**Hand-over after the visit: driverless floor sweeper for a rental fleet**

The customer hires out yard equipment by the week. He wants a battery-driven, driverless industrial sweeper for yards, car parks and halls, because his clients can't find people to sweep at night. We would build 120 a year.

His hirers don't take care of machines. They will shove it, lift it by whatever sticks out and let it run into 40 mm kerbs at full speed. Nothing may bend. Brushes and filter must be changed in the yard without tools.

- **Work:** 4,000 m² an hour in the open, before overlap. Swept path at least 1,100 mm, right up to walls. Ramps of 10 % with a full load.
- **Litter:** 50 kg and at least 30 litres of sand, cans and leaves, with the dust held back. Two yard hands empty it without hoist or forklift.
- **Energy:** four hours a charge at 900 W average. His wall chargers stay: 48 V, 40 A, with 24 V on auxiliary contacts.
- **Transport:** his vans have a platform 1,850 mm deep, 1,500 mm of headroom and a lift that leaves 400 kg for the machine. Site gates are 1,400 mm wide.
- **Weather:** outdoors all year, -10 to +40 °C, rain and full sun on a dark body.
- **People:** they walk through while it works. It must stop short of anyone in its way, standing or lying. It will be assessed to IEC 63327.
- **Money:** he will pay about €38,000 apiece. Our management allows €150,000 of tooling for the whole machine.

How it is made, and by whom, is open.

The designer's answer:

## What the yard asks of it

I count 354 kg empty, so 404 kg full. Four load cases size most parts:

- A 10 % ramp needs 404 × 9.81 × 0.0995 = 394 N of push, plus rolling and brush drag.
- A kerb at full speed. I estimate 9.0 kN on the front wheel for a 50 mm step, still to be tested.
- Hirers lifting and shoving at the handles.
- A dark plastic body that runs 45 K hotter or colder than on the day it was fitted.

At 1.08 m/s and 1.26 m of path it covers 1.26 × 1.08 × 3,600 = 4,900 m² an hour.

## Where litter goes, and what carries the machine

| Question | Chosen | Alternative at the brief's limits | Why it loses |
|---|---|---|---|
| Hopper | behind the broom, which throws over its own top | ahead of the broom: 202 mm to the front tyre, about 390 if stretched to 1,850 long | it would have to come out sideways through the disc brush arms |
| Drive | two rear wheels driven, one front wheel steered | the steered front wheel drives alone, with a third of the weight on it when the hopper is full: 1.3 kN × 0.4 wet = 520 N | ramp and rolling take some 510 N; nothing is left for the brushes |
| Wheels | three | four | needs suspension to keep all four on a rough yard |
| Emptying | hopper drawn out by hand | powered tipping | another actuator and guarded movement, against the price |
| Body | rotomoulded | injection moulded | one mould 1.5 m long could take the whole tooling budget |

Two 440 mm disc brushes feed a roller broom of 280 × 600 mm. An arched steel hood turns its throw into the hopper's mouth. A 300 W fan draws dust up through a 3 m² filter, which a vibrator shakes clean.

## Taking the kerb

The blow enters at axle height, 138 mm. At the stem's lower bearing seat, 45 mm thick, it gives 9,000 × 177 / 8,950 = 178 MPa, about half the 335 MPa at which S355 yields in this thickness.

The steering bearings sit 86 mm apart, so the lower one sees 9.0 × 274 / 86 = 29 kN. A single-row bearing of that bore stands about 21 kN at rest. The double-row 4209 stands about 40. The column's housing is bolted through the 4 mm deck and a 12 mm doubler, welded between two 40 mm square tubes.

A bumper rail of 80 × 40 × 4 mm tube surrounds the frame. Rollers at its four corners are to fend off walls once the disc brushes have given way. Against tall walls they don't yet: the side handles reach 517 mm from the centreline, the rollers 507 in front and 486 behind, so one or the other must move.

## Torque and force, axis by axis

| Axis | Needs | Has |
|---|---|---|
| Rear wheels | 394 N on the ramp, plus drag | 2 × 46 N·m / 0.138 m = 667 N rated |
| Steering, standing still | hopper empty, 40 % of the weight in front: 1,389 N × 0.8 × 25 mm = 28 N·m | 60 N·m rated through a 4:1 gear pair |
| Broom | drag in wet grit, to be tested | 7.6 N·m, or 54 N at the tips |
| Disc brush | likewise | 6 N·m, or 27 N at the rim |
| Broom lift | all 23 kg at the broom's axis: 226 N × 220 / 105 = 473 N | 1,000 N |
| Disc lift | 11 kg: 108 N / 0.475 = 227 N | 1,000 N |

Each rear drive has a right-angle gearbox, so the hopper passes between the two. Each also has a spring brake.

## Brushes that give way

To sweep up to a wall, the discs reach 630 mm from the centreline, 123 mm beyond the corner rollers. They therefore meet obstacles first. Each unit swings 25° inward on an upright shaft, which brings its edge to 524 mm; only bristles then stand out past the rollers. A spring pulls it back against a rubber buffer.

Each lift actuator holds its brush by a pin in a slot, so the brush rides up over a rise without pushing the actuator back.

## A hopper that lands on its own wheels

Below the mouth's sill the hopper's inside measures 490 × 454 × 145 mm, or 32 litres. The shoulders add about 2.

It hangs by these shoulders on ledges that fall 5.5° to the rear. Drawn out 475 mm, it drops 475 × sin 5.5° = 46 mm. That frees the filter's seal and sets the hopper on its wheels, which hang 46 mm above the floor. Handholds in its flanks let two people tip it, though full it is still too heavy for them.

## What each family is made of

| Pieces | Material | Process | What it asks of the shape |
|---|---|---|---|
| Frame, arms, levers | S235; S355 for fork crown, stem, swing shafts with their cheeks, and guard hangers | laser-cut, sawn or turned, welded, powder-coated | flat plates; important bores finished after welding |
| Wheel hubs, bearing housings, front axle, gears | C45 | turned, hobbed | round forms, keyways |
| Rim halves | DC01, 3 mm | spun | two alike, bolted round a solid tyre |
| Shell, hopper | HDPE, 5 mm | rotomoulded, routed | even wall, large radii |
| Side panels, deck covers, apron | ASA, 3 to 4 mm | vacuum-formed | draft, open backs |
| Turret column, pods, brace | ASA | injection moulded in small tools | 1° draft |
| Yellow handles | PA6-GF30 | injection moulded | 3 mm wall |
| Hatch, camera housing | PA12 | printed | no tool |
| Electronics box | aluminium 5052, 2 mm | folded, welded | gasketed lid |

At 120 a year, laser cutting needs no tools, and rotomoulds and forming tools are cheap. What hirers break (side panels, rollers, brushes) comes off separately.

The shell's fixings lie 600 mm from their common middle. It grows 600 × 45 × 0.00015 = 4.1 mm there, less 0.3 mm for the steel. It slides in slots that give 4 mm each way.

## Power, sensing and cables

A bought 48 V, 100 Ah battery of 48 kg lies between the axles. Its fifteen cells, some 37 × 130 × 200 mm each, stand in three rows of five on 390 × 185 mm, within a case of 500 × 270 × 220 mm. That leaves some 80 mm behind its terminals for their studs and the BMS. An 80 A fuse sits on its terminal. Two contactors in series cut the drives whenever the safety controller sees a stop button, scanner, bumper edge, open door or missing hopper. The charging inlet stays dead until the charger's own 24 V closes a third contactor.

A lidar on the mast, its top 1,330 mm up, looks over the body. Four safety scanners sit above the corner rollers, where brushes and skirts don't block their view.

Cables cross the deck through split grommets, so looms pass with their plugs on. Stands carry them, and loops feed the moving motors. An 80 mm hose takes the fan's air down through the deck.

## Building and servicing

1. Weld and coat the frame.
2. Fit rear drives, hopper rails and broom.
3. Raise the steering column through the deck.
4. Fit guards, apron, disc units, skirts and rear wheels.
5. Fit filter, hopper, fan, battery and electronics.
6. Lower the shell, then add turret and panels.

The roller broom leaves through the right door: door knob, shield knob, one detent pin. A disc brush hangs on one knob, the filter on two. The battery slides out behind the right panel.

## Check against the brief

Four changes called for in this text aren't in the model that follows. Those for a lying person, the steering, the emptying and tall walls must all be in before its release.

| Target | Verdict |
|---|---|
| 1,850 deep, 1,500 headroom, 1,400 gates | met: 1,660 × 1,330; 1,260 wide, about 1,280 if both discs overrun into their buffers |
| 400 kg | met: my count of the parts comes to 354. That leaves 46 kg for tubs, lid, low scanners and steering brake; to be weighed |
| 1,100 mm path, 4,000 m²/h | met with new brushes pressed well down: up to 1,260 mm and 4,900 m²/h; the discs lean 6° forward, so the path is narrower when they press lightly, and as they wear; the limits that keep 1,100 mm have to be worked out. Sweeping right up to walls is to be tested |
| 10 % ramp, full | to be tested: ramp and rolling take some 510 of the 667 N rated; the brushes' drag, which must fit into the rest, and wet grip have to be measured |
| 50 kg, 30 litres, dust held back | volume met: 34 litres; 50 kg to be tested, as that is just 51 kg of sand at an assumed 1.5 kg a litre, filled level; the two tubs must together hold as much; dust to be tested |
| Emptied by two people | **missed**: about 28 kg each, as there is no tipping gear, where 25 kg is the usual limit. The litter must lie in two tubs that both people lift out in turn; the hopper has to grow to hold them, and its roof, against which the filter seals, has to lift off as a lid |
| Four hours at 900 W | to be tested: 4,800 / 900 = 5.3 h when new, and 4,800 × 0.8 / 900 = 4.3 h at 80 % of its capacity, the usual end of its life, when 80 Ah would give only 3.4 h; what frost and the low-voltage cut-off leave of those hours has to be measured |
| 48 V charger | met for nominal voltage, current and the 24 V contacts; its end-of-charge voltage still has to be compared with the LiFePO4 battery, and its plug with the inlet; below 0 °C such cells mustn't be charged, so the battery needs a heater, or the buyer a frost-free charging place |
| 40 mm kerb | to be tested: the steering stem has a factor of just under two at its bearing seat; its 40 mm spigot in the fork crown sees up to 9,000 × 165 / 6,280 = 236 MPa; the weld there, fatigue at the seat's sharp shoulder and the rear axles have to be calculated before release |
| Shoved, and lifted by what sticks out | to be tested: rear handles with their backing, side handles, guards and mast still have to be calculated |
| No tools for brushes and filter | met for broom and filter; for the disc brushes the reach to the knob, through 39 to 85 mm under the bristles, is to be tried with gloves, and they must lift higher if it fails |
| Weather | to be tested: at 45 K the shell grows 3.8 mm in slots of 4, too close for an assumed expansion; that, and how hot a dark shell gets in full sun, have to be measured and the slots lengthened to suit; sealing likewise open |
| Stops for a standing person | to be tested: I estimate 0.41 m to stop on wet level ground, in a field of 1.5 m; the longer way down a 10 % ramp, full, has to be worked out |
| Stops for a lying person | **missed**: the scanners look out 447 mm above the floor; others must look out below a lying person's height, wherever the machine can move. Their places, clear of brushes and kerbs, have to be worked out, and may cost length. A 10 % ramp rises 150 mm within the 1.5 m field, so at its foot the machine has to slow down until a shorter field will do |
| IEC 63327 | to be assessed; the blind zone must be closed first |
| €38,000, €150,000 tooling | not costed: parts and tools still have to be priced; served by the rotomoulded shell, formed panels, laser-cut frame and hand-drawn hopper |

Until the blind zone is closed, the machine belongs only on sites without people. The steering has no brake, so without power only the motor's friction holds the front wheel straight. Its servo must have a spring brake, with a hand release for pushing the machine and a means of turning the fork by hand, as a wheel without trail doesn't follow; the brake's torque, and the room and reach for all this, have to be worked out.

design.py (build123d, millimetres) builds the pieces and their assembly, and ends with product, the parts list, where each made piece names the folder of its shop programs. Part 1 of 6:

FILE: design.py
"""Driverless three-wheel floor sweeper. x forward, y to its left, z up; the origin is on the floor under the rear axle."""
from bisect import bisect
from contextlib import contextmanager
from functools import cache
from math import acos, asin, atan2, copysign, cos, degrees, dist, pi, radians, sin, sqrt, tan

from build123d import *


BEND, TUBE_CORNER = 1.25, 1.5  # inside bend radius of sheet, outside corner of box tube, in wall thicknesses
CLEAR = {3: 3.4, 4: 4.5, 5: 5.5, 6: 6.6, 8: 9, 10: 11}  # ISO 273 medium
WELD_NUTS, NUT_HOLE = {5: (10, 4), 6: (11, 5), 8: (14, 6.5)}, {5: 7, 6: 8, 8: 10.5}  # DIN 929: flats and height; hole for the pilot
LARGE_WASHERS = {4: (4.3, 12, 1), 5: (5.3, 15, 1.2), 6: (6.4, 18, 1.6), 8: (8.4, 24, 2)}  # ISO 7093: hole, outside, thickness
THREAD_BUSH, BUSH_HOLE = (12, 10), 12.2  # tapped M6, welded flush into a tube's wall

# Skin: station x, then (y, z) of foot, low crease, handle band (two), high crease, shoulder, valley and spine
FLOOR_Z, FLANK_Y = 492, 486
SKIN_ROWS = [
    (-380, (398, FLOOR_Z), (462, 620), (470, 735), (470, 825), (462, 910), (395, 1044), (245, 1053), (150, 1058)),
    (-190, (420, FLOOR_Z), (475, 604), (484, 720), (484, 810), (478, 910), (388, 1069), (245, 1080), (150, 1089)),
    (-40, (422, FLOOR_Z), (476, 597), (FLANK_Y, 706), (FLANK_Y, 796), (480, 903), (388, 1074), (245, 1088), (150, 1102)),
    (170, (422, FLOOR_Z), (476, 590), (FLANK_Y, 688), (FLANK_Y, 778), (480, 886), (388, 1048), (245, 1066), (150, 1088)),
    (380, (422, FLOOR_Z), (476, 582), (FLANK_Y, 670), (FLANK_Y, 760), (480, 859), (388, 995), (242, 1008), (150, 1035)),
    (590, (422, FLOOR_Z), (476, 573), (FLANK_Y, 651), (FLANK_Y, 741), (478, 826), (386, 924), (240, 932), (150, 967)),
    (780, (398, FLOOR_Z), (458, 564), (468, 630), (469, 705), (462, 778), (383, 849), (238, 860), (154, 902)),
    (954, (356, FLOOR_Z), (418, 554), (425, 608), (428, 668), (426, 726), (376, 772), (237, 783), (175, 826)),
]
SKIN_BLENDS = [14, 12, 20, 20, 6, 16, 10, 12]  # how far each crease is rounded to both sides
SKIN_LEAN, SKIN_DATUM, SKIN_STEPS = 0.15, 650, 3  # sections from row to row
NOSE_KNEE, NOSE_BEVEL, TAIL_ROUND = (16.5, 21.5), (25, 26), 60  # in from the last station, ahead of it

# Shell, panels and deck covers
SHELL_WALL, PANEL_WALL, COVER_WALL, SEAM = 5, 4, 3, 3
RAIN_SEAL = (5, 3.5, 8)  # closed-cell foam: free, squeezed, width
FLOOR_OPENING = (-330, 890, -320, 320, 30)
MAST_OPENING = (600, 768, -45, 45, 8)
PANEL_X, PANEL_FOOT, OPENING_FOOT = (-120, 644), 436, 509
PANEL_TOP = [(PANEL_X[1], 886, 35), (420, 961, 2000), (135, 1043, 700), (PANEL_X[0], 1041, 40)]
PANEL_NUTS = [(-100, 742), (-98, 1014), (255, 990), (621, 870), (624, 690)]
LAND_W, LAND_DEPTH, LAND_FOOT, LAND_WALL = 32, SHELL_WALL + RAIN_SEAL[1], 522, 5.2  # the shell is sunk behind panels and hatch
LAND_BANK = (-13, 7)  # its lip and foot, in from their edge; sloped for moulding
PANEL_SCREWS = [(x, 456) for x in (-14, 274, 562)]
WELL_DEPTH, PANEL_TRAVEL = 2, 1.5  # on the steel sill the middle screw locates a panel, and it grows along slots under the other two
PLINTH_Y, PLINTH_BAND, PLINTH_RETURN = 447, (460, 3, 11), (37, 0.5)  # face; its raised band: top, height, arch over each screw; length and slope of its ends
BAND_Y = PLINTH_Y + PLINTH_BAND[1]
PLINTH_EMBOSS = [(23, 600), (117, 474), (241, 474), (274, 499), (469, 499), (583, 600)]
GRIP_RECESS = [(98, 668, 42), (482, 650, 42), (498, 764, 42), (98, 812, 42)]
GRIP_BANK = [(-12, -0.7), (11, 2.2, 14), (31, 25, 18)]  # in from its rim, depth, radius
GRIP_POCKET, GRIP_POCKET_DEPTH = [(185, 706, 14), (434, 694, 14), (438, 729, 14), (185, 759, 14)], 5.5
HATCH = [(748, 590, 14), (893, 590, 14), (906, 702, 14), (750, 734, 14)]
HATCH_NUTS, RIVET_NUT = [(770, 668), (880, 648)], (7, 11, 14)  # body, head, length
TAIL_Z, TAIL_OPENING, TAIL_LAP, TAIL_COVER_T = 738, (-229, 229, -168, 168, 15), (27, 17), 2  # fan and shaker are reached here
TAIL_SCREWS, TAIL_GASKET = [(u, v) for u in (-244, 244) for v in (-140, 0, 140)], (3, 2)  # foam: free, squeezed
CONTROLS, CONTROLS_Z = {"Key switch": -50, "Reset button": 0, "Start button": 50}, 958  # 22 mm devices between the rear handles
LUG, SCREW_SEAT = (46, 20, 12, 10), (13, 11.2)  # length, width, thickness, end to hole; countersink, ISO 10642 M5 head
VENTS = [[(x, 545, 5), (x + 26, 545, 5), (x + 38, 584, 5), (x + 12, 584, 5)] for x in range(-330, -200, 38)]
CAP_D, CAP_HOLE, CAP_DEPTH, INLET_AT, ISOLATOR_AT, STOP_AT, STOP_HOLE = 76, 60, 45, (732, 838), (-251, 974), (-263, 320), 22.3
HANDLE, HANDLE_AT, HANDLE_FALL, HANDLE_WALL, HANDLE_BOSSES = (572, 40, 32), (298, 721), 5, 3, (-235, -212, 212, 235)
HANDLE_SINK = 22  # its feet reach down into the hand recess
MOUTH = [(338, -129, 14), (388, -92, 16), (397, 52, 16), (352, 94, 16), (235, 103, 200), (0, 113, 1500)]  # on the nose's face, from SKIN_DATUM
BROW_SLOT, BROW_DEPTH, BROW_EYES, EYE_HOLE = (-75, 15, 127, 140, 5), 20, [(-115, 133), (48, 134)], 10.2
FASCIA_WALL, FASCIA_DEPTH, FASCIA_GAP, FASCIA_RIDGE = 3, 55, 1.5, [(205, -14), (332, -40), (362, -73)]
FASCIA_RIBS, CHIN = (-76, -22, -2, 18, 38), [(-284, -160), (284, -160), (168, -92), (-168, -92)]
DISPLAY, LIGHT_STRIP, FASCIA_PORTS = (-175, 175, -9, 77, 12), (-58, -38), [(0, 14), (0, -48)]
NOSE_RIBS = {"Upper": (45, 422.4, 429.6), "Lower": (-70, 416.7, 424.6)}  # height; half length at the front and rear of its seam
NOSE_RIB_T, NOSE_RIB_SEAM, NOSE_RIB_BACK, FASCIA_SCREW_Y = 15, (-30, -60), -102, 363
FASCIA_SCREWS = [(u, v) for v, *_ in NOSE_RIBS.values() for u in (-FASCIA_SCREW_Y, FASCIA_SCREW_Y)]  # deep in the ends of the recess
COVER_TOP, COVER_Y, COVER_X, COVER_DRAFT, COVER_EDGE, EAR_FOOT = 474, 445, (-380, 944), 3, 8, 460
COVER_SEAT, COVER_SCREW_Z, COVER_SCREW_X, COVER_SCREW_Y = FLOOR_Z - 0.1, 440, 850, 161
POSTS, POST_D = [(x, y) for x in (-220, 760) for y in (-348, 348)], 25
# Each screw tightens on its post's own sleeve. The shell slides under a rubber pad, in slots that point at the middle of the four posts:
# it grows freely by 45 K either way, and the slots' flanks take the handles' push.
POST_SLEEVE, COVER_HOLE, SHELL_TRAVEL, SHELL_WASHER = 15, 18, 4, (9, 28, 3)  # washer ISO 7094: hole, outside, thickness
REAR_HANDLE_Y, REAR_HANDLE_TUBE = 300, (25, 2.5, 38)  # diameter, wall, and the bend radius
HANDLE_FOOT, HANDLE_FOOT_Z, HANDLE_BOLTS = (80, 104, 5), 936, [(u, v) for u in (-28, 28) for v in (-34, 34)]

# Turret
TURRET_PLATE, TURRET_PLATE_T = [(132, 60, 20), (200, 132, 30), (770, 132, 30), (826, 85, 12)], 4
SPINE = [(130, 1098.4), (280, 1084.6, 600), (510, 1012.7, 3500), (750, 928.3, 3000), (828, 898.5)]  # the turret plate's underside: x, z, radius
TURRET_WALL, COLUMN_WALL, MOULD_DRAFT = 2.5, 3.2, 0.018  # draft as a slope
COLUMN, COLUMN_Y, COLUMN_FOOT, COLUMN_TOP = (495, 775), 55, 880, 1233  # length and half width at the cameras' height
COLUMN_BEVEL, TURRET_GAP = (14, 24), 3  # the front corners: how far back, half the flat between them; column and pods hang on the mast, clear of the shell
LIDAR_X, LIDAR_D, LIDAR_FOOT, LIDAR_TOP, LIDAR_PCD, PEDESTAL_D = 720, 97, 1256, 1330, 64, 108
PEDESTAL_FLOOR, PEDESTAL_DRAIN, LIDAR_SPIGOT, SET_SCREW = 4, 3, (88, 11), (5, 12, 7)  # spigot: diameter, length; screw: thread, length, depth under the lidar
POD_Y, POD_SCREWS, BRACE_Y, BRACE_SCREW, BRACE_FOOT_X = 130, [(606, 1001), (750, 966)], 75, (544, 1175), 285
CAMERA_X, CAMERA_Y, CAMERA_Z, CAMERA_SCREWS, CAMERA_FLOOR = (661, 790), 76, (1134, 1213), [(653, 1195), (653, 1153)], 778
CAMERA_MID = sum(CAMERA_Z) / 2
SIDE_CAMERA_X, SIDE_CAMERA_SCREWS, SPEAKER_Z, SPEAKER_SCREWS = 755, (-27, 3), 1036, [(0, -86), (0, 86)]
MAST_X, MAST_TUBE, MAST_FOOT, MAST_PLATES = 640, (50, 50, 3), (100, 110, 38, 42), (8, 6)
MAST_SHIMS = (2, 2)  # thickness, number: none to four set the turret to the moulded shell's height

# Frame
RAIL, RAIL_Z, RAIL_Y, RAIL_X, CAP_T = (40, 80, 4), (338, 418), (410, 450), (-383, 905), 3
RAIL_MID, NOSE_X = sum(RAIL_Z) / 2, RAIL_X[1] + RAIL[0]
DECK_T, DECK_X, DECK_Y = 4, (-368, 928), 432
DECK = RAIL_Z[1] + DECK_T
BEAM, WHEEL_SPACER, CROSS_X, LONG_Y = (40, 40, 4), (40, 40, 2), 460, 93
SONAR_D, SIDE_SONAR, EDGE_SENSOR, EDGE_SCREWS, JACK_HOLE, REAR_SONAR_Y = 18, (835, 383), (232, 362), 28, (394, 373), 200
FRONT_ROLLER, REAR_ROLLER, ROLLER, CORNER_R = (957, 461), (-495, 440), (92, 27), 44
CORNER_LOWER, CORNER_UPPER, SCANNER_SCREWS = (359, 371), (399, 414), [(24, -24), (-24, 24)]
SKIRT_Y, SKIRT_T, SKIRT_FOOT, WHEEL_SKIRT, ARCH, SKIRT_SCREWS = 449, 2, 70, (-13, 173), (132, 158), [(-209, 285), (-209, 112)]
DOOR = [(168, 336, 3), (168, SKIRT_FOOT, 3), (520, SKIRT_FOOT, 15), (712, 274, 25), (778, 274, 3), (778, 336, 3)]
DOOR_T, DOOR_EMBOSS, KNOB_AT, KNOB_CUP = 1.5, 10, (659, 300), (60, 16, 2)  # cup: diameter, depth, wall
DOOR_BEVEL = (22, 28)  # along the slanted front edge: width, angle
KNOB_STUDS, SKIRT_STRIP_T, SKIRT_STAY_X = (12, 25, 30), 5, (-190, 152)  # knobs of doors, latch and disc brushes; rear and front stay
HINGE_X, HINGE_Z, HINGE_D = 164, (158, 291), 10
APRON_X, APRON_DEPTH, APRON_DRAFT, APRON_SCREWS = 782, 67, 4, [(820, -422.5), (820, 422.5), (918, -100), (918, 100)]
LAMP, LAMP_Y, LAMP_Z, SONAR_SEAT, TRIM_GAP = (134, 30), 260, 312, 31, 0.3  # a trimmed edge stays TRIM_GAP off the rail
GUARD_X, GUARD_Y, GUARD_Z, GUARD_TUBE, STRUT, STRUT_Y, STRUT_Z = 1039, 306, 187, (20, 2.5, 150), (20, 20, 2), (190, 358), (256, 194)
GUARD_PATH = [(-11, -195), (0, -144), (0, 144), (-11, 195)]
SAFETY_EDGE = (-9, 22, 32)  # the rubber over each guard bar: back and front from the bar's middle, height
SWITCH_D, SWITCH_PITCH, DOOR_SWITCH_Z, DOOR_SWITCH_GAP = 12, 1, 318, 2  # one at each door, at half its range
DOOR_SWITCH_X = {-1: 480, 1: 370}  # clear of the broom's way out on the right, and of the belt guard on the left
# The hopper's coded switch lies behind the rail's face, and its tag inside the hopper's wall: 6 to 16 apart over the side play, of 20 assured.
HOPPER_SWITCH, CODED_SWITCH, SWITCH_PAD, HOPPER_TAG = (-115, 272), (18, 50, 1), (44, 6), (30, 8)  # switch: thread, length, set back

# Wheels and steering
TYRE_R, TYRE_W, TYRE_STRETCH, TRACK, WHEELBASE = 138, 80, 1.8, 840, 780
TYRE_CLAMP = 3  # each rim half squeezes the tyre's flank so far: some 7 kN a side, which holds 350 N m when wet
RIM_R, RIM_T, WHEEL_PCD, HUB_PILOT, HUB_FLANGE = 84, 3, 100, 60, (125, 12)
WHEEL_PLATE_Y, WHEEL_PLATE_HALF, DRIVE_PILOT, DRIVE_SCREWS = (362, 370), 100, 70, 42
BRAKE_LEVER, ENCODER_SOCKET = 75, (36, -48, 233)  # on a wheel drive, from the middle of its flange
STEER_HOUSING, STEER_FLANGE, STEER_PILOT, STEER_PCD, STEER_PLATE = (315, 424), (134, 14), 100, 118, (176, 12)
STEM_COLLAR, STEM_SPIGOT = 54, 40
FORK_CROWN, FORK_Y, STEER_RANGE = (288, 303), (50, 60), 75
MODULE, TEETH, BACKLASH, GEAR_Z, PEG_R = 2, (20, 80), 0.12, (440, 460), 68
SERVO_Y, SERVO_FACE, SERVO_PCD, SERVO_FEET = MODULE * sum(TEETH) / 2, 472, 52, (72, (125, 141))
B6204, B4209, BEARING_GRIP, JOURNAL_GRIP = (20, 47, 14), (45, 85, 23), 0.02, 0.01  # ISO 15: bore, outside, width; the ring that turns is tight, N7 or k5
BEARING_SLIP, BEARING_FLOAT = 0.02, 0.1  # an outer ring that stands still slides in a G7 seat, and one of each pair has end play

# Broom
BROOM, BROOM_AT, PIVOT, BROOM_MOTOR_AT, BROOM_MOTOR_LENGTH = (280, 600), (300, 200), (520, 200), (536, 299), 212
BROOM_RAISED, BROOM_WEAR, ARM_LENGTH = BROOM_AT[1] - BROOM[0] / 2, 42, PIVOT[0] - BROOM_AT[0]  # new bristles' height over the floor; how much further the lift goes
TUNNEL_Y, TUNNEL_X, TUNNEL_FOOT, HOOD_FOOT, TUNNEL_T = (308, 313), (130, 463), 66, 125, 2
TUNNEL_ARCH = [(255, 352), (335, 352), (410, 308), (TUNNEL_X[1], 230)]  # turns what the broom throws back and down into the hopper's mouth
SHIELD_Y, ARM_Y, ARM_HUB, CROSS_SHAFT_D, PIVOT_BOSS, CROSS_HOLE = (315.5, 317.5), (322, 330), (40, 320, 364), 25, (28, 40, 22), 8.1
STUB_Y, STUB_D, STUB_PCD, MOTOR_PCD, MOTOR_SLIDE = 305, 60, 76, 70, 10
BELT_Y, BELT_W, BELT_TEETH, BELT_PITCH, BELT_GUARD_TOP, BELT_GUARD_R = 353.5, 15, (24, 60), 5, 378, (62, 34, 52)  # HTD 5M; guard at broom, motor and the motor's screws
LEVER_EYE, BROOM_LUG_EYE, BROOM_LIFT_Y = (527, 305), (682, 305), -170
BROOM_FLOAT, DISC_FLOAT = 25, 20  # slots for the actuators' front pins: each brush hangs on its pin, and rides up over a rise
FLAP_T, FLAP_GAP, STRIP, FLAP_SCREWS, REAR_FLAP_Z = 4, 4, (20, 3), (-261, -87, 87, 261), 84  # at work every flap ends FLAP_GAP over the floor
# Shields, flap bar and their three flaps are one skirt. It lands on its guide pins as the broom touches, and rises with the broom.
FRONT_FLAP_Z, SIDE_FLAP_Z, SIDE_FLAP_SCREWS = 115 + BROOM_RAISED, 50 + BROOM_RAISED, (-140, -95, 95, 140)
FLAP_BAR_X, FLAP_BAR_T, FLAP_BAR_TAB, SHIELD_KNOB, SHIELD_PIN = TUNNEL_X[1] + TUNNEL_T + 2, 4, (524, 116, 160), (508, 132), (491, 148)  # tab: front, foot, top
GUIDE_PIN, GUIDE_PINS, SKIRT_SPARE = (10, 18), [(143, 150), (143, 335)], 4

# Disc brushes
DISC_AT, DISC_TILT, DISC_D, DISC_HUB = (835, 410, 62), 6, 440, (236, 96, 112)  # middle of the bristle tips; hub: diameter, underside, top
CARRIER_Z, CARRIER_T, CARRIER_SIDE, HOOP_BOLTS, DISC_MOTOR_SCREWS = 138, 5, 50, [(-31, 162), (31, 162)], [(x, y) for x in (-33, 33) for y in (-92, -58)]
HOOP, HOOP_Z, HOOP_ARC, HOOP_END, HOOP_STRUT_ANGLE = (132, 16, 1.5), 116, 120, 32, 38
SWING_AT, SWING_RANGE, SWING_HOUSING, SWING_LEVER_Z = (590, 384), 25, (40, 402, 462), (394, 400)
SLOT_R, SLOT_START, STOP_PIN_D = 46, -60, 16
# A disc unit springs back onto a rubber buffer at the side rail. Its slot runs on, so that the buffer can give.
SWING_BUFFER, SWING_BUFFER_R, SWING_BUFFER_SET, SWING_OVERRUN = (25, 15, 10), 115, 0.3, 2.5  # diameter, height, stud; squeezed so far at rest
BUFFER_PAD, BUFFER_ARM = (26, 12), (35, 10)  # square, thickness; width of the lever's arm behind it, at root and tip
SPRING_R, SPRING_X, SPRING = 80, (640, 825), (2.5, 22, 32, 120)  # hooks; wire, outside, coils, free length
LINK_X, LINK_Z, LINK, FORK_GAP, CHEEK_T = (575, 775), (205, 255), (25, 20), 25, 5
LIFT_EYES = [(638, 372), (775, 298)]
ACTUATOR_SHUT, ACTUATOR_STROKE, ACTUATOR_EYE = 155, 50, 22

# Hopper, filter and fan
SEAL_T, SEAL_FITTED, SEAL_W = 20, 13, 15  # the hopper's soft foam seals: free, squeezed, width
HOPPER, HOPPER_WALL, HOPPER_ROUND = ((RAIL_X[0], TUNNEL_X[0] - SEAL_FITTED), (-272, 272), (68, 330)), 5, (12, 8)  # outside and inside corners
# The hopper's shoulders lie on ledges that fall to the rear: it drops off the filter's seal, and comes down on its wheels.
HOPPER_SLOPE, HOPPER_PULL, HOPPER_KEEL, LEDGE_Z = 5.5, 475, 232, 190  # half width under the shoulders; their height at the bulkhead
HOPPER_WHEEL, HOPPER_AXLES, AXLE_D = (75, 32, 38), [(-250, 83.5), (60, 83.5)], 12  # diameter, tread, hub
HOPPER_MOUTH, HOPPER_GRIP, HOPPER_GRIP_Y = (-238, 238, 218, 306, 15), (60, 240), 140  # 34 litres lie under the mouth's sill
HANDHOLD, HANDHOLDS = (120, 55, 40), [(-250, 272), (-10, 272)]  # in each flank, about the load's centre: two people lift and tip a full hopper, 14 kg a hand
FILL_AT, FILL_BODY = (72, 0), (44, 50, 24)  # under the deck: it looks through the hopper's roof at the litter behind the sill
FILL_SCREWS = [(FILL_AT[0], y) for y in (-32, 32)]
LATCH_Z, LATCH_T, LATCH_PAD, LATCH_ARM, LATCH_BUFFER = 362, 12, 15, 60, (20, 10, 25)  # buffer: diameter, height, stud
GASKET_T, GASKET_FITTED, GASKET_W = 10, 7, 12  # soft foam: free, squeezed, width
CRADLE_X, CRADLE_Y, CRADLE_T, CRADLE_TIE, CRADLE_SCREWS = (-338, 120), 277, 3, (295, 255), [(x, y) for x in (-316, -91, 104) for y in (-257, 257)]
FILTER_X, FILTER_BOX, FILTER_Z, FILTER_FLANGE, FILTER_THROAT = -130, (160, 190), (HOPPER[2][1] + SEAL_FITTED, 570), (185, 225), (150, 180)
FILTER, FILTER_STUDS, SHAKER_SCREWS = (142, 172, 108), [(-90, 0), (90, 0)], [(-50, 0), (50, 0)]  # it hangs on two star knobs, and drops out through the hopper's bay
# Filter, frame and shaker, 4.2 kg, hang on four rubber mounts and a foam seal, 135 N/mm in all: 29 Hz. The shaker's 200 N at 50 Hz give 7 g and 0.7 mm.
FILTER_FRAME, FILTER_MOUNT, FILTER_MOUNTS, MOUNT_GUSSET = (148, 178, 4), (15, 15, 10), [(x, y) for x in (-120, 120) for y in (-150, 150)], 52  # mount: diameter, height, stud
FRAME_Z = FILTER_Z[1] - 4 - FILTER_MOUNT[1] - FILTER_FRAME[2]  # its underside
FILTER_SCREWS = [(u * x, v * y) for x, y in ((125, 207), (173, 70)) for u in (-1, 1) for v in (-1, 1)]
HOOD_HEIGHT, HOOD_WALL, HOOD_BOSS, FAN_INLET, FAN_PCD = 90, 4, (16, 10), 110, 150  # boss: shoulder, sleeve
HOSE_AT, HOSE_D, FAN_SCROLL, FAN_OUTLET, FAN_SOCKET = (-200, -272), (80, 88), 100, 54, 130
HOOD_Z = FILTER_Z[1] + GASKET_FITTED  # the foam pushes back with some 80 N a screw
FAN_Z = HOOD_Z + HOOD_HEIGHT + GASKET_FITTED

# Battery and electrics
BATTERY, BATTERY_X, TRAY_T, STRAP_Y, STRAP_FOOT = (270, 500, 220), 229, 3, 212, 155
TRAY_Z, TRAY_Y = OPENING_FOOT, (-315, 255)  # level with the shell's sill: the battery slides out by the right panel, between the box's posts
BATTERY_Z = TRAY_Z + TRAY_T
BOX_POST_D, BOX_POST_TOP, BUFFER, BUFFER_AT = 16, 745, (25, 20, 10), (169, 160)
BOX, BOX_X, BOX_T, ANTENNA, ANTENNA_AT = (366, 540, 135), 242, 2, (80, 20), (160, 130)
BOX_Z = BOX_POST_TOP + BUFFER[1]
BOX_FLOOR, BOX_PORT_Z, LID_Z = BOX_Z + BOX_T, BOX_Z + 100, BOX_Z + BOX[2] + RAIN_SEAL[1]
# Front (1) and rear wall: y of each grommet, with the number and diameter of its cables
BOX_PORTS = {1: {-200: (1, 8), -150: (1, 8), -100: (3, 5), -50: (1, 8), 0: (3, 5), 50: (4, 5), 100: (3, 5), 150: (3, 5), 200: (3, 5)}, -1: {-130: (3, 5), 0: (3, 5), 130: (3, 5), 215: (4, 5)}}
BOARD, BOARD_AT, BOARD_HOLES, STANDOFF = (130, 100, 1.6), (310, -130), [(x, y) for x in (-60, 60) for y in (-45, 45)], 8
# Bought units: length, width, height, sockets, then x, y and heading of each
DECK_UNITS = {
    "Traction driver": (180, 90, 45, 6, [(530, -213, 90)]),
    "Broom driver": (150, 90, 40, 4, [(530, 200, 90)]),
    "Disc driver": (130, 80, 35, 5, [(700, 235, 0)]),
    "Fuse box": (152, 90, 50, 15, [(530, 0, 90)]),
    "Contactor": (80, 44, 60, 3, [(645, -120, 0), (768, -120, 0), (425, -60, 90)]),
    "Output junction": (150, 36, 26, 7, [(700, -210, 0)]),
    "Sensor hub": (170, 36, 26, 8, [(720, -262, 0), (-205, 236, 0)]),
}
BOX_UNITS = {
    "Navigation computer": (170, 120, 45, 12, [(305, 60, 90)]),
    "Router": (100, 70, 28, 4, [(185, 30, 90)]),
    "Safety controller": (200, 84, 45, 21, [(240, 208, 0)]),
    "Converter 24 V": (110, 60, 32, 2, [(175, -160, 0)]),
    "Converter 12 V": (110, 60, 32, 2, [(175, -80, 0)]),
}
BOARD_PLUGS = {"supply": (-56, -26), "shaker": (-56, -2), "fan": (-56, 24), "bus in": (28, 42), "bus out": (47, 42), "outputs": (36, -38)}
TERMINALS, TERMINAL_Z, TERMINAL_HEIGHT, FUSE_LENGTH = {"wake": -100, "CAN": -50, "minus": 0, "plus": 50}, 170, 6, 28
SERVO_SOCKETS, GROMMET_HOLE, SMALL_GROMMET_HOLE, GLAND_HOLE = (130, 158), 30, 18, 12.2
PLUG_HOLE, LIDAR_HOLE = 16, 24  # a sensor's M12 plug passes every hole on its way; the grommets are split, and go on after it
LANE_Y, LANE_X, LANE_Z, MAST_EYE = 290, (-60, 300), (458, 555, 595, 635), (692, 880)  # where stands and an eye on the mast carry the looms
DECK_PORTS = {("broom", 1): (620, 150, 12), ("broom lift", -1): (592, -230, 5), ("nose", -1): (876, -140, 5), ("hopper", -1): (-150, -354, 5), ("fill", 1): (FILL_AT[0], 75, 5)} | {
    (name, side): (x, side * y, d)  # one cable of diameter d in each
    for side in (-1, 1)
    for name, (x, y, d) in {"wheel": (95 * side, 337, 12), "encoder": (60 * side, WHEEL_PLATE_Y[0] + ENCODER_SOCKET[1], 5), "door": (DOOR_SWITCH_X[side] - 55, 360, 5), "rear": (-318, REAR_SONAR_Y, 5), "edge": (EDGE_SENSOR[0], 370, 5), "lift": (596, 262, 5), "brush": (820, 205, 8), "lamp": (856, 205, 5), "guard": (884, 205, 5), "sonar": (SIDE_SONAR[0], 370, 5)}.items()
}
PORT_HOLE = {5: SMALL_GROMMET_HOLE, 8: GROMMET_HOLE, 12: GROMMET_HOLE}

# ---------------------------------------------------------------- features that many pieces share
X, Y, Z = Vector(1, 0, 0), Vector(0, 1, 0), Vector(0, 0, 1)
CUT, KEEP, ASIDE = Mode.SUBTRACT, Mode.INTERSECT, Mode.PRIVATE
SIDES = (-1, 1)  # right, left
FAR = 2000


def across(axis, value):
    """Sketch plane square to an axis: (y, z) across x, (x, z) across y, (x, y) across z."""
    return {"x": Plane.YZ.offset(value), "y": Plane.XZ.offset(-value), "z": Plane.XY.offset(value)}[axis]


def polar(radius, angle, about=(0, 0)):
    return about[0] + radius * cos(radians(angle)), about[1] + radius * sin(radians(angle))


def circle_of(count, d, start=0, about=(0, 0)):
    return [polar(d / 2, start + 360 * k / count, about) for k in range(count)]


def grid(us, vs):
    return [(u, v) for u in us for v in vs]


def pair(half, middle=0):
    return middle - half, middle + half


def rect(u0, u1, v0, v1, r=0):
    return [(u0, v0, r), (u1, v0, r), (u1, v1, r), (u0, v1, r)]


def both_halves(half, index=1):
    """An outline from its half, mirrored in the coordinate of that index."""
    return [*half, *(tuple(-v if k == index else v for k, v in enumerate(p)) for p in reversed(half) if p[index])]


def inset(points, by):
    """The outline moved inward on all sides; corner radii follow."""
    corners = [Vector(*p[:2]) for p in points]
    turn = copysign(1, sum(a.cross(b).Z for a, b in zip(corners, corners[1:] + corners[:1])))
    moved = []
    for k, (p, given) in enumerate(zip(corners, points)):
        a, b = (p - corners[k - 1]).normalized(), (corners[(k + 1) % len(corners)] - p).normalized()
        q = p + Z.cross(a + b) * (turn * by / (1 + a.dot(b)))
        r = given[2] if len(given) > 2 else 0
        moved.append((q.X, q.Y, r and max(r - by * turn * copysign(1, a.cross(b).Z), 0.5)))
    return moved


def outline(points):
    """Sketch of a polygon; a third number rounds that corner."""
    corners, runs = [Vector(*p[:2]) for p in points], []
    for k, (p, given) in enumerate(zip(corners, points)):
        r = given[2] if len(given) > 2 else 0
        a, b = (corners[k - 1] - p).normalized(), (corners[(k + 1) % len(corners)] - p).normalized()
        half = radians(a.get_angle(b)) / 2
        runs.append([p + a * (r / tan(half)), p + (a + b).normalized() * (r / sin(half) - r), p + b * (r / tan(half))] if r else [p])
    edges = []
    for run, following in zip(runs, runs[1:] + runs[:1]):
        if len(run) > 1:
            edges.append(Edge.make_three_point_arc(*run))
        if (run[-1] - following[0]).length > 1e-6:
            edges.append(Edge.make_line(run[-1], following[0]))
    return Face(Wire(edges))


def around(*circles):
    """Outline stretched round circles (u, v, r), given anticlockwise."""
    normals = [degrees(atan2(b[1] - a[1], b[0] - a[0]) - acos((a[2] - b[2]) / dist(a[:2], b[:2]))) for a, b in zip(circles, circles[1:] + circles[:1])]
    points = []
    for k, (u, v, r) in enumerate(circles):
        wrap = (normals[k] - normals[k - 1]) % 360
        points += [(*polar(r / cos(radians(wrap / 4)), normals[k - 1] + wrap * share, (u, v)), r) for share in (0.25, 0.75)]
    return points


def slab(axis, points, start, end, mode=Mode.ADD):
    """Extrudes an outline along an axis, from start to end."""
    way = {"x": X, "y": Y, "z": Z}[axis]
    return extrude(across(axis, min(start, end)) * outline(points), abs(end - start), dir=way, mode=mode)


def block(xs, ys, zs, r=0, mode=Mode.ADD):
    return slab("z", rect(*xs, *ys, r), *zs, mode)


def rod(axis, centres, d, start, end, mode=Mode.ADD):
    way = {"x": X, "y": Y, "z": Z}[axis]
    plane = across(axis, min(start, end))
    add([Solid.make_cylinder(d / 2, abs(end - start), Plane(plane.from_local_coords(c[:2]), z_dir=way)) for c in centres], mode=mode)


def holes(axis, centres, d, start=-FAR, end=FAR):
    rod(axis, centres, d, start, end, CUT)


def holes_at(places, d, depth, above=10):
    """Holes along -z of each place."""
    add([Solid.make_cylinder(d / 2, depth + above, Plane(place).offset(-depth)) for place in places], mode=CUT)


def blind_hole(place, d, depth):
    """Along -z of the place; it ends in the drill's point."""
    add(place * turned([(0, 0), (d / 2, 0), (d / 2, -depth), (0, -depth - d / 2 * tan(radians(31)))], ASIDE), mode=CUT)


def turned(profile, mode=Mode.ADD):
    """Revolves a profile (radius, z) about z."""
    return revolve(Plane.XZ * outline(profile), Axis.Z, mode=mode)


def sleeve(bore, d, start, end, edge=0):
    """A ring about z with its four edges broken."""
    a, b, e = bore / 2, d / 2, edge
    turned([(a + e, start), (b - e, start), (b, start + e), (b, end - e), (b - e, end), (a + e, end), (a, end - e), (a, start + e)] if e else rect(a, b, start, end))


def taper(axis, *levels):
    """The solid with straight sides through levels (place along the axis, outline)."""
    return Solid.make_loft([(across(axis, value) * outline(points)).outer_wire() for value, points in levels], ruled=True)


def tub(points, base, top, draft, edge, wall=0, deeper=0, bevel=0):
    """A drafted block with a rounded or bevelled top edge; with wall, the room inside it, which may run on deeper."""
    with BuildPart() as part:
        extrude(across("z", base - deeper) * outline(inset(points, wall / cos(radians(draft)) - deeper * tan(radians(draft)))), top - wall - base + deeper, dir=Z, taper=draft)
        rim = part.faces().sort_by(Axis.Z)[-1].edges()
        if bevel:
            chamfer(rim, bevel - 0.55 * wall)
            rim = [e for e in part.edges() if abs((e @ 0 - e @ 1).Z) < 0.01 and (e @ 0).Z > base]
        fillet(rim, edge - wall)
    return part.part


def folded(axis, path, t, start, end):
    """Sheet of thickness t on the left of a path, bent at each corner with an inside radius of 1.25 t."""
    points, near, far = [Vector(*p) for p in path], [], []
    for k, p in enumerate(points):
        a = (p - points[k - 1] if k else points[1] - p).normalized()
        b = (points[k + 1] - p).normalized() if k + 1 < len(points) else a
        q, turn = p + Z.cross(a + b) * (t / (1 + a.dot(b))), a.cross(b).Z
        radii = (0, 0) if abs(turn) < 1e-6 else (BEND * t + t, BEND * t) if turn > 0 else (BEND * t, BEND * t + t)
        near.append((p.X, p.Y, radii[0]))
        far.append((q.X, q.Y, radii[1]))
    slab(axis, near + far[::-1], start, end)


def box_tube(axis, section, start, end):
    w, h, wall = section
    slab(axis, rect(*pair(w / 2), *pair(h / 2), TUBE_CORNER * wall), start, end)
    slab(axis, rect(*pair(w / 2 - wall), *pair(h / 2 - wall), (TUBE_CORNER - 1) * wall), start, end, CUT)


def hexagon(flats):
    return circle_of(6, flats / cos(radians(30)))


def at(point, z=Z, x=None):
    """A place: its origin, and the ways its z and x point."""
    z = Vector(z).normalized()
    x = Vector(x) if x is not None else Y if abs(z.X) > 0.9 else X
    return Plane(Vector(point), x - z * x.dot(z), z).location


def mirrored(shape):
    with BuildPart() as part:
        add(shape.mirror(Plane.XZ))
    return part.part


O = [(0, 0)]


# ---------------------------------------------------------------- the skin, from which shell, panels and turret plate are cut
def skin_row(x):
    """The creases at station x, on curves through SKIN_ROWS that don't overshoot: a ring of points."""
    rows = [[v for p in row[1:] for v in p] for row in SKIN_ROWS]
    xs = [row[0] for row in SKIN_ROWS]
    rates = [[(v - u) / (x1 - x0) for u, v in zip(a, b)] for a, b, x0, x1 in zip(rows, rows[1:], xs, xs[1:])]
    slopes = [rates[0], *([2 * p * q / (p + q) if p * q > 0 else 0 for p, q in zip(a, b)] for a, b in zip(rates, rates[1:])), rates[-1]]
    k = min(max(bisect(xs, x) - 1, 0), len(xs) - 2)
    h = xs[k + 1] - xs[k]
    t = (x - xs[k]) / h
    v = [(1 + 2 * t) * (1 - t) ** 2 * a + t * (1 - t) ** 2 * h * p + t * t * (3 - 2 * t) * b + t * t * (t - 1) * h * q for a, b, p, q in zip(rows[k], rows[k + 1], slopes[k], slopes[k + 1])]
    return [Vector(x + SKIN_LEAN * (z - SKIN_DATUM), y, z) for y, z in both_halves(list(zip(v[::2], v[1::2])), 0)]


STATION = Vector(1, 0, -SKIN_LEAN).normalized()  # every station leans forward at the top


def inward(ring, runs):
    """For each crease of a ring, the step that lies 1 mm under both facets beside it; runs: the way each crease goes forward."""
    steps = []
    for k, (p, run) in enumerate(zip(ring, runs)):
        a, b = run.cross(p - ring[k - 1]).normalized(), run.cross(ring[(k + 1) % len(ring)] - p).normalized()
        steps.append((a + b) / (1 + a.dot(b)))
    return steps


def skin_wire(ring, runs, depth, next_steps=None):
    """The section through a ring, depth under the skin, its creases blended. next_steps: inward() of the facets that it ends on."""
    steps = inward(ring, runs)
    if next_steps:
        steps = [s + run * ((n - s).dot(n) / run.dot(n)) for s, n, run in zip(steps, next_steps, runs)]
    points, blends = [p + s * depth for p, s in zip(ring, steps)], []
    for k, (p, s, size) in enumerate(zip(points, inward(ring, runs), SKIN_BLENDS + SKIN_BLENDS[::-1])):
        a, b = (points[k - 1] - p).normalized(), (points[(k + 1) % len(points)] - p).normalized()
        size -= copysign(sqrt(max(s.dot(s) - 1, 0)), s.dot(a + b)) * depth
        blends.append((p + a * size, p, p + b * size))
    return Wire([e for c, d in zip(blends, blends[1:] + blends[:1]) for e in (Edge.make_bezier(*c), Edge.make_line(c[2], d[0]))])


def skin_runs(x):
    return [(b - a).normalized() for a, b in zip(skin_row(x - 0.5), skin_row(x + 0.5))]


@cache
def skin(depth=0):
    """The body's outer shape, or the shape that lies depth under it: rounded tail, faceted flanks, raised spine, bevelled nose."""
    first, last = SKIN_ROWS[0][0], SKIN_ROWS[-1][0]
    flanks = [skin_wire(skin_row(x), skin_runs(x), depth) for x in (a + (b - a) * k / SKIN_STEPS for (a, *_), (b, *_) in zip(SKIN_ROWS, SKIN_ROWS[1:]) for k in range(SKIN_STEPS))]
    edge = skin_row(last)
    square = [STATION] * len(edge)
    knee, lip = ([p + s * by + STATION * ahead for p, s in zip(edge, inward(edge, square))] for by, ahead in (NOSE_KNEE, NOSE_BEVEL))
    slope, curl = ([(b - a).normalized() for a, b in zip(*rings)] for rings in ((edge, knee), (knee, lip)))
    nose = [skin_wire(edge, skin_runs(last), depth, inward(edge, slope)), skin_wire(knee, slope, depth, inward(knee, curl)), skin_wire(lip, curl, depth, [-STATION] * len(edge))]
    start = skin_row(first)
    corner = [p - run * (TAIL_ROUND / run.dot(STATION)) for p, run in zip(start, skin_runs(first))]
    back = [p + s * TAIL_ROUND for p, s in zip(corner, inward(corner, square))]
    tail = []
    for t in (1 - k / 6 for k in range(6)):
        ring = [a * (1 - t) ** 2 + b * (2 * t * (1 - t)) + c * t * t for a, b, c in zip(start, corner, back)]
        tail.append(skin_wire(ring, [((a - b) * (1 - t) + (b - c) * t).normalized() for a, b, c in zip(start, corner, back)], depth))
    lofts = [Shell.make_loft(tail + flanks[:1]), *(Shell.make_loft((flanks + nose)[k : k + SKIN_STEPS + 1]) for k in range(0, len(flanks), SKIN_STEPS)), Shell.make_loft(nose, ruled=True)]
    return Solid(Shell([Face(tail[0]), Face(nose[-1]), *(face for part in lofts for face in part.faces())])).fix()


def leaves(solid, point, way):
    """The place, z outward, where a line from a point inside leaves a solid."""
    return next(at(p, n) for p, n in solid.find_intersection_points(Axis(point, way)) if (p - Vector(point)).dot(Vector(way)) > 0)


def on_skin(point, way, depth=0):
    return leaves(skin(depth), point, way)


# ---------------------------------------------------------------- shell, panels, fascia
NOSE = Plane((SKIN_ROWS[-1][0] + NOSE_BEVEL[1] / STATION.X, 0, SKIN_DATUM), Y, STATION)
PANEL_RIM = [(PANEL_X[0], LAND_FOOT, 14), (PANEL_X[1], LAND_FOOT, 14), *PANEL_TOP]
SIDE_OPENING = [(x, z, max(r, 20)) for x, z, r in inset([*((x, OPENING_FOOT - LAND_W) for x in PANEL_X), *PANEL_TOP], LAND_W)]
HATCH_OPENING = [(x, z, 8) for x, z, _ in inset(HATCH, LAND_W)]
PANEL_EAR = [(0, PANEL_FOOT, 4), (0, 478, 4), (PLINTH_RETURN[0], 482, 3), (PLINTH_RETURN[0], 491, 3), (0, 516, 5)]  # closes the end of the plinth
PANEL = [*((PANEL_X[0] - u, z, r) for u, z, r in reversed(PANEL_EAR)), *((PANEL_X[1] + u, z, r) for u, z, r in PANEL_EAR), *PANEL_TOP]


def tail_point(y, z, off=0):
    """A point at height z that stands off behind the shell's flat tail."""
    return Vector(SKIN_ROWS[0][0] - (TAIL_ROUND + off) / STATION.X + SKIN_LEAN * (z - SKIN_DATUM), y, z)


HANDLE_FEET = [at(tail_point(y, HANDLE_FOOT_Z), -STATION) for y in pair(REAR_HANDLE_Y)]
TAIL = Plane(tail_point(0, TAIL_Z), -Y, -STATION)


@cache
def nut_seat(side, x, z):
    """Where a screw passes the inner face of a panel or the hatch, and bears on its rivet nut's head."""
    return on_skin((x, 0, z), Y * side, SHELL_WALL)


@cache
def rim_places(rim):
    """Places along the inner edge of a left panel, y toward its middle: a row for each side and corner."""
    wire = (across("y", 0) * outline(rim)).outer_wire()
    rows = []
    for edge in wire.order_edges():
        steps = 3 + int(abs((edge @ 1 - edge @ 0).Z) / 14 + edge.length / 80)
        seats = [(Plane(on_skin(edge @ (k / steps), Y, SHELL_WALL)), edge % (k / steps)) for k in range(steps + 1)]
        rows.append([at(seat.origin, seat.z_dir, Y * (run.dot(seat.z_dir) / seat.z_dir.Y) - run) for seat, run in seats])
    return rows


def rebate(rim, wall):
    """What the left flank is sunk by behind a panel, or with wall the same on the shell's inside."""
    rows, (near, far) = rim_places(tuple(rim)), LAND_BANK
    slip = wall * tan(atan2(LAND_DEPTH, far - near) / 2)
    lip, floor = ([[(spot * Pos(0, near + (far - near) * t - slip, SHELL_WALL - LAND_DEPTH * t - wall)).position for spot in row] for row in rows] for t in (-0.25, 1.2))
    flat = lambda ring, y: [[Vector(p.X, y, p.Z) for p in row] for row in ring]
    wires = [Wire([Edge.make_spline(row, parameters=range(len(row))) for row in ring]) for ring in (flat(lip, 520), lip, floor, flat(floor, 340))]
    return Solid.make_loft(wires, ruled=True) - skin(LAND_DEPTH + wall)


@cache
def shell_form(wall=0):
    panel, hatch = (rebate(rim, wall and LAND_WALL) for rim in (PANEL_RIM, HATCH))
    with BuildPart() as part:
        add(skin(wall))
        add([panel, panel.mirror(Plane.XZ), hatch], mode=CUT)
    return part.part


@cache
def fittings():
    """Places on the skin of what is set into the shell."""
    return {
        "inlet": on_skin((INLET_AT[0], 0, INLET_AT[1]), -Y),
        "isolator": on_skin((ISOLATOR_AT[0], 0, ISOLATOR_AT[1]), Y),
        "stop": on_skin((*STOP_AT, SKIN_DATUM), Z),
        **{name: at(tail_point(y, CONTROLS_Z), -STATION) for name, y in CONTROLS.items()},
        "plate": [leaves(roof(0), (x, y, 850), Z) for x, y in [*grid((560, 690), pair(90)), (BRACE_FOOT_X, 0)]],  # under pods and brace
        "handles": [foot * Pos(*bolt) for foot in HANDLE_FEET for bolt in HANDLE_BOLTS],
        "tail": [TAIL.location * Pos(*screw) for screw in TAIL_SCREWS],
        "nuts": [nut_seat(side, *nut) * Pos(0, 0, -RAIN_SEAL[1]) for side, nuts in zip(SIDES, (PANEL_NUTS, PANEL_NUTS + HATCH_NUTS)) for nut in nuts],
    }


def shell_holes():
    """Place and diameter of each drilled hole."""
    seats = fittings()
    sizes = [
        ([NOSE.location * Pos(*eye) for eye in BROW_EYES], EYE_HOLE),
        ([seats["inlet"], seats["isolator"]], CAP_HOLE),
        ([seats[name] for name in ("stop", *CONTROLS)], STOP_HOLE),
        (seats["plate"], CLEAR[4]),
        (seats["nuts"], RIVET_NUT[0]),
        (seats["handles"] + seats["tail"], CLEAR[6]),
    ]
    return [(seat, d) for places, d in sizes for seat in places]


def shell_slots():
    middle = sum((Vector(*post) for post in POSTS), Vector()) / len(POSTS)
    headings = [degrees(atan2(y - middle.Y, x - middle.X)) for x, y in POSTS]
    return [around(*((*polar(way, heading, post), POST_SLEEVE / 2 + 0.4) for way in pair(SHELL_TRAVEL))) for post, heading in zip(POSTS, headings)]


def make_shell_pad():
    with BuildPart() as part:
        sleeve(POST_SLEEVE + 0.5, SHELL_WASHER[1], 0, FLAP_T)
    return part.part


def make_shell():
    with BuildPart() as openings:
        add([slab("z", window, *pair(10, FLOOR_Z), ASIDE) for window in (rect(*FLOOR_OPENING), *shell_slots())])
        slab("z", rect(*MAST_OPENING), SKIN_DATUM, FAR)
        add([slab("y", window, -FAR, FAR, ASIDE) for window in (SIDE_OPENING, *VENTS)])
        slab("y", HATCH_OPENING, 0, FAR)
        extrude([NOSE * outline(both_halves(MOUTH, 0)), NOSE * outline(rect(*BROW_SLOT)), TAIL * outline(rect(*TAIL_OPENING))], 10, both=True)
        add([Solid.make_cylinder(d / 2, 20, Plane(seat).offset(-10)) for seat, d in shell_holes()])
    with BuildPart() as part:
        add(shell_form())
        add(shell_form(SHELL_WALL), mode=CUT)
        add(openings.part, mode=CUT)
    return part.part


@cache
def panel_form(depth):
    """What lies behind the left panel's face, or depth under it: flank, plinth with its emboss, hand recess."""
    y, (band, step, arch), (_, slope) = PLINTH_Y - depth, PLINTH_BAND, PLINTH_RETURN
    slip, end = depth * tan(radians(6)), [(-22, BAND_Y + 1.5), (4, PLINTH_Y - 1), (140, PLINTH_Y - slope * 140)]
    with BuildPart() as plinth:
        slab("x", [(0, 400), (y + step, 400), (y + step, band - 2 * slip), (y, band - 2 * slip + 8), (y, 610), (0, 610)], -FAR, FAR)
        add([Solid.make_cone(arch - 2 * slip + 8, arch - 2 * slip, step, Plane((x, y, z), -Z, Y)) for x, z in PANEL_SCREWS])
        slab("z", inset([*((PANEL_X[0] - u, v) for u, v in end), *((PANEL_X[1] + u, v) for u, v in reversed(end))], depth), 0, FAR, KEEP)
        add(taper("y", (y, inset(PLINTH_EMBOSS, 2 * slip)), (y + 4, inset(PLINTH_EMBOSS, 3 * slip + 8)), (y + 5, inset(PLINTH_EMBOSS, slip + 12.5))))
    with BuildPart() as recess:
        face = FLANK_Y - SHELL_WALL + PANEL_WALL
        bank = inset([(-125, -15), *GRIP_BANK, (99, GRIP_BANK[-1][1]), (99, -15)], -depth)[1:-2]
        add(taper("y", *((face - deep, inset(GRIP_RECESS, by)) for by, deep, _ in bank)))
        for _, deep, r in bank[1:]:
            fillet(recess.edges().filter_by_position(Axis.Y, *pair(0.01, face - deep)), r)
        floor = face - GRIP_BANK[-1][1] - depth
        add(taper("y", (floor, inset(GRIP_POCKET, -2 * slip)), (floor - GRIP_POCKET_DEPTH, inset(GRIP_POCKET, 13 - 2 * slip))))
    with BuildPart() as part:
        add(skin(SHELL_WALL - PANEL_WALL + depth))
        add(plinth.part)
        add(recess.part, mode=CUT)
    return part.part


def panel_seats(side):
    """Where each screw into the shell passes a panel's inner face."""
    return [nut_seat(side, *nut) for nut in PANEL_NUTS]


def handle_place(side):
    return at((HANDLE_AT[0], side * (FLANK_Y - SHELL_WALL + PANEL_WALL + 0.1), HANDLE_AT[1]), Y * side, (cos(radians(HANDLE_FALL)), 0, -sin(radians(HANDLE_FALL))))


SUNK = Pos(0, 0, PANEL_WALL - (SCREW_SEAT[0] - SCREW_SEAT[1]) / 2)

def sunk_holes(seats):  # countersinks for flat heads
    r, rim = CLEAR[5] / 2, SCREW_SEAT[0] / 2
    cutter = turned([(0, -2), (r, -2), (r, PANEL_WALL - rim + r), (rim + 1, PANEL_WALL + 1), (0, PANEL_WALL + 1)], ASIDE)
    add([seat * Rot(0, 0, 60) * cutter for seat in seats], mode=CUT)


SILL_SLOTS = [around(*((u, z, CLEAR[5] / 2) for u in pair(PANEL_TRAVEL, x))) for x, z in PANEL_SCREWS[::2]]  # under the heads


@cache
def make_left_panel():
    with BuildPart() as part:
        slab("y", PANEL, 392, FAR)
        add(panel_form(0), mode=KEEP)
        add(panel_form(PANEL_WALL), mode=CUT)
        sunk_holes(panel_seats(1))
        holes("y", PANEL_SCREWS, SCREW_SEAT[0], BAND_Y - WELL_DEPTH)
        holes("y", PANEL_SCREWS[1:2], CLEAR[5])
        for slot in SILL_SLOTS:
            slab("y", slot, 0, FAR, CUT)
        holes_at([handle_place(1) * Pos(u, 0) for u in HANDLE_BOSSES], CLEAR[5], 10)
    return part.part


def make_right_panel():
    return mirrored(make_left_panel())


def make_hatch():
    with BuildPart() as part:
        slab("y", HATCH, 392, FAR)
        add(skin(SHELL_WALL - PANEL_WALL), mode=KEEP)
        add(skin(SHELL_WALL), mode=CUT)
        sunk_holes([nut_seat(1, *nut) for nut in HATCH_NUTS])
    return part.part


def seal_tape(rim, nuts, shoulder=0):
    """Stuck round the inner face of a left panel, outside its screws. On the sloping shoulder it stands less high"""
    (free, _, width), edge = RAIN_SEAL, LAND_BANK[1] + 1.5
    slab("y", [(x, z - shoulder, r) for x, z, r in inset(rim, edge)], 380, FAR)
    slab("y", inset(rim, edge + width), 0, FAR, CUT)
    add(skin(SHELL_WALL), mode=KEEP)
    add(skin(SHELL_WALL + free), mode=CUT)
    holes_at([nut_seat(1, *nut) for nut in nuts], RIVET_NUT[1], 10)


@cache
def make_left_panel_seal():  # below it the plinth laps over the shell, and the land drains outward
    with BuildPart() as part:
        seal_tape(PANEL_RIM, PANEL_NUTS, 1)
        split(bisect_by=across("z", LAND_FOOT + 36))
    return part.part


def make_right_panel_seal():
    return mirrored(make_left_panel_seal())


def make_hatch_seal():
    with BuildPart() as part:
        seal_tape(HATCH, HATCH_NUTS)
    return part.part


TAIL_RIM = rect(*pair(TAIL_OPENING[1] + TAIL_LAP[0]), *pair(TAIL_OPENING[3] + TAIL_LAP[1]), 20)


def make_tail_gasket():
    with BuildPart() as part:
        frame_plate(TAIL_RIM, rect(*TAIL_OPENING), TAIL_GASKET[0])
        holes("z", TAIL_SCREWS, CLEAR[6])
    return part.part


def make_tail_cover():
    with BuildPart() as part:
        slab("z", TAIL_RIM, 0, TAIL_COVER_T)
        holes("z", TAIL_SCREWS, CLEAR[6])
    return part.part


def make_panel_lug():  # hot-gas welded inside the shell
    length, width, thick, end = LUG
    with BuildPart() as part:
        block((-end, length - end), pair(width / 2), (-thick, 0))
        holes("z", O, 6)
    return part.part


def handle_form(wall=0):
    """The handle's outside, or with wall the room in it."""
    length, width, height = HANDLE
    levels = [(-HANDLE_SINK, -9, -1), (height - 12, 8, 1), (height, 22, 11)]  # height, shorter at each end, narrower at each side
    plan = lambda a, b: both_halves([(-a, 3), (-a + 12, b), (a - 12, b), (a, 3)])
    solid = taper("z", *((z, plan(length / 2 - short, width / 2 - narrow)) for z, short, narrow in levels))
    return taper("z", *((z - wall * k / 2, plan(length / 2 - short - 1.3 * wall, width / 2 - narrow - wall * (1 if k < 2 else 0.5))) for k, (z, short, narrow) in enumerate(levels))) if wall else solid


HANDLE_BACK = both_halves([(FAR, -FAR), (FAR, 0), (180, 0), (156, -HANDLE_SINK), (140, -HANDLE_SINK), (132, 10)], 0)  # feet, and room for the fingers


def make_side_handle():
    with BuildPart() as part:
        add(handle_form())
        add(handle_form(HANDLE_WALL), mode=CUT)
        slab("y", HANDLE_BACK, -FAR, FAR, CUT)
        with Locations(*((u, 0) for u in HANDLE_BOSSES)):  # screw bosses
            Cone(4.1, 4.4, HANDLE[2] - 1, align=(Align.CENTER, Align.CENTER, Align.MIN))
            Cone(1.75, 1.47, HANDLE[2] - HANDLE_WALL, align=(Align.CENTER, Align.CENTER, Align.MIN), mode=CUT)
    return part.part


@cache
def fascia_form(wall=0):
    """The air in front of the fascia, on the nose's plane; with wall, grown to the fascia's back."""
    rim = inset([p[:2] for p in both_halves(MOUTH, 0)], FASCIA_WALL + FASCIA_GAP - wall)
    (u0, w0), (u1, w1) = FASCIA_RIDGE[:2]
    with BuildPart() as part:
        slip, floor = wall * tan(radians(14)), FASCIA_DEPTH + wall
        add(taper("z", (10, inset(rim, -1)), (-floor, inset(rim, floor / 10))))
        slab("y", inset(both_halves([(u0, w0), (u1, w1, 20), FASCIA_RIDGE[2]], 0), wall), -FAR, FAR, CUT)
        add(taper("z", (w0 - 14 - wall, inset(CHIN, slip - 28)), (w0 + 9 - wall, inset(CHIN, slip + 13))), mode=CUT)
        for side in SIDES:
            facet = at((side * (u0 + u1) / 2, 0, (w0 + w1) / 2), (side * (w0 - w1), 0, u1 - u0))
            ribs = [rect(-54, 54, v - 7.5, v + 7.5) for v in FASCIA_RIBS]
            add([facet * taper("z", (-wall - 0.5, inset(rib, slip - 1)), (2 - wall, inset(rib, slip + 5))) for rib in ribs], mode=CUT)  # sloped for forming
    return part.part


def make_fascia():
    with BuildPart() as part:
        add(fascia_form(FASCIA_WALL))
        add(fascia_form(), mode=CUT)
        split(bisect_by=Plane.XY, keep=Keep.BOTTOM)
        holes("z", FASCIA_SCREWS, 7.5)  # wide: the shell grows twice as much in the sun
        holes("z", FASCIA_PORTS, PLUG_HOLE)
    return part.part


NOSE_RIB_SEAT = -FASCIA_DEPTH - FASCIA_WALL
NOSE_RIB_INSERTS, INSERT_HOLE = [at((u, NOSE_RIB_SEAT, 0), Y) for u in pair(FASCIA_SCREW_Y)], (6, 12)


def nose_rib_outline(name):
    """Across the machine, and back from the nose's face. It backs the display, and seats the fascia's ends."""
    (_, front, rear), ((u0, w0), (u1, w1), _), (near, far) = NOSE_RIBS[name], FASCIA_RIDGE, NOSE_RIB_SEAM
    seat = [(u1 - 8, w1 - FASCIA_WALL, 3), (u1 - 8, NOSE_RIB_SEAT, 6), (front - 18, NOSE_RIB_SEAT, 6), (front - 18, near, 3)]
    return both_halves([(u0 - 8, w0 - FASCIA_WALL), *seat, (front, near), (rear, far), (FASCIA_SCREW_Y, NOSE_RIB_BACK, 30)], 0)


def nose_rib(name):
    """Hot-gas welded across the shell from wall to wall: 250 N on the fascia bend one by 4 mm, to 3 MPa"""
    with BuildPart() as part:
        slab("z", nose_rib_outline(name), *pair(NOSE_RIB_T / 2))
        for spot in NOSE_RIB_INSERTS:
            blind_hole(spot, *INSERT_HOLE)
    return part.part


def make_upper_nose_rib():
    return nose_rib("Upper")


def make_lower_nose_rib():
    return nose_rib("Lower")


def cover_plan(end):
    """Outline of the front (1) or rear (0) deck cover, with an ear over each corner scanner. It runs on past the side panel."""
    x, y = FRONT_ROLLER if end else REAR_ROLLER
    if end:
        return both_halves([(PANEL_X[1] - 50, COVER_Y, 20), (x - 86, COVER_Y, 25), (x - 2, y + 68, 48), (x + 68, y - 2, 48), (COVER_X[1], y - 83, 25)])
    return both_halves([(PANEL_X[0] + 50, COVER_Y, 20), (x + 110, COVER_Y, 60), (x + 25, y + 48, 50), (x - 46, y + 48, 46), (x - 46, y - 48, 46), (x + 25, y - 48, 50), (COVER_X[0], y - 90, 40)])


def scanner_window(end, side):
    """Where the cover's skirt is cut away under an ear."""
    return rect(*((885, 1020) if end else (-545, -365)), *sorted(side * y for y in ((388, 523) if end else (335, 492))))


@cache
def cover_form(end, wall=0, deeper=0):
    reach = (PANEL_X[1] - 36, COVER_X[1] - 13) if end else (COVER_X[0] + 13, PANEL_X[0] + 36)
    foot = rect(*reach, *pair(COVER_Y - 13), 45)
    with BuildPart() as part:
        add(tub(cover_plan(end), RAIL_Z[1], COVER_TOP, COVER_DRAFT, COVER_EDGE, wall, deeper))
        add(taper("z", (COVER_TOP - wall, inset(foot, wall / 3.5)), (COVER_SEAT - wall, inset(foot, 30 + wall / 3.5))))
    return part.part


def cover_seats(end):
    """On the outside of a cover's skirt."""
    lean, off = tan(radians(COVER_DRAFT)), (COVER_SCREW_Z - RAIL_Z[1]) * tan(radians(COVER_DRAFT))
    way = 1 if end else -1
    return [*(at((COVER_SCREW_X, s * (COVER_Y - off), COVER_SCREW_Z), (0, s, lean), Z) for s in SIDES if end), *(at((COVER_X[end] - way * off, s * COVER_SCREW_Y, COVER_SCREW_Z), (way, 0, lean), Z) for s in SIDES)]


def deck_cover(end):
    with BuildPart() as part:
        add(cover_form(end))
        add(cover_form(end, COVER_WALL), mode=CUT)
        block((PANEL_X[0] - SEAM, PANEL_X[1] + SEAM), pair(FAR), (0, FAR), mode=CUT)
        split(bisect_by=across("z", RAIL_Z[1] + TRIM_GAP))
        slab("z", rect(*FLOOR_OPENING), 0, FAR, CUT)
        for side in SIDES:
            slab("z", scanner_window(end, side), 0, EAR_FOOT, CUT)
        holes("z", POSTS, COVER_HOLE)
        holes_at(cover_seats(end), CLEAR[6], 10)
    return part.part


def make_front_cover():
    return deck_cover(1)


def make_rear_cover():
    return deck_cover(0)


APRON = Pos(0, 0, RAIL_Z[0]) * Rot(180, 0, 0)  # the apron is formed upside down


def apron_seat(y, z):
    lean = tan(radians(APRON_DRAFT))
    return at((NOSE_X - (RAIL_Z[0] - z) * lean, y, RAIL_Z[0] - z), (1, 0, lean))


def apron_form(wall=0, deeper=0):
    plan = both_halves([(APRON_X - 50, SKIRT_Y, 30), (NOSE_X - 42, SKIRT_Y, 30), (NOSE_X, SKIRT_Y - 42, 30)])
    return tub(plan, 0, APRON_DEPTH, APRON_DRAFT, 8, wall, deeper, bevel=13)


APRON_RELIEF = [(APRON_X - 60, 421, 5), (804, 421, 5), (811, 408, 5)]  # room for a disc unit that overruns
APRON_OPENING = both_halves([*APRON_RELIEF, (875, 408, 10), (RAIL_X[1] + 1, 380, 10)])
LAMP_WINDOW = rect(*pair(LAMP[0] / 2), *pair(LAMP[1] / 2), 7)
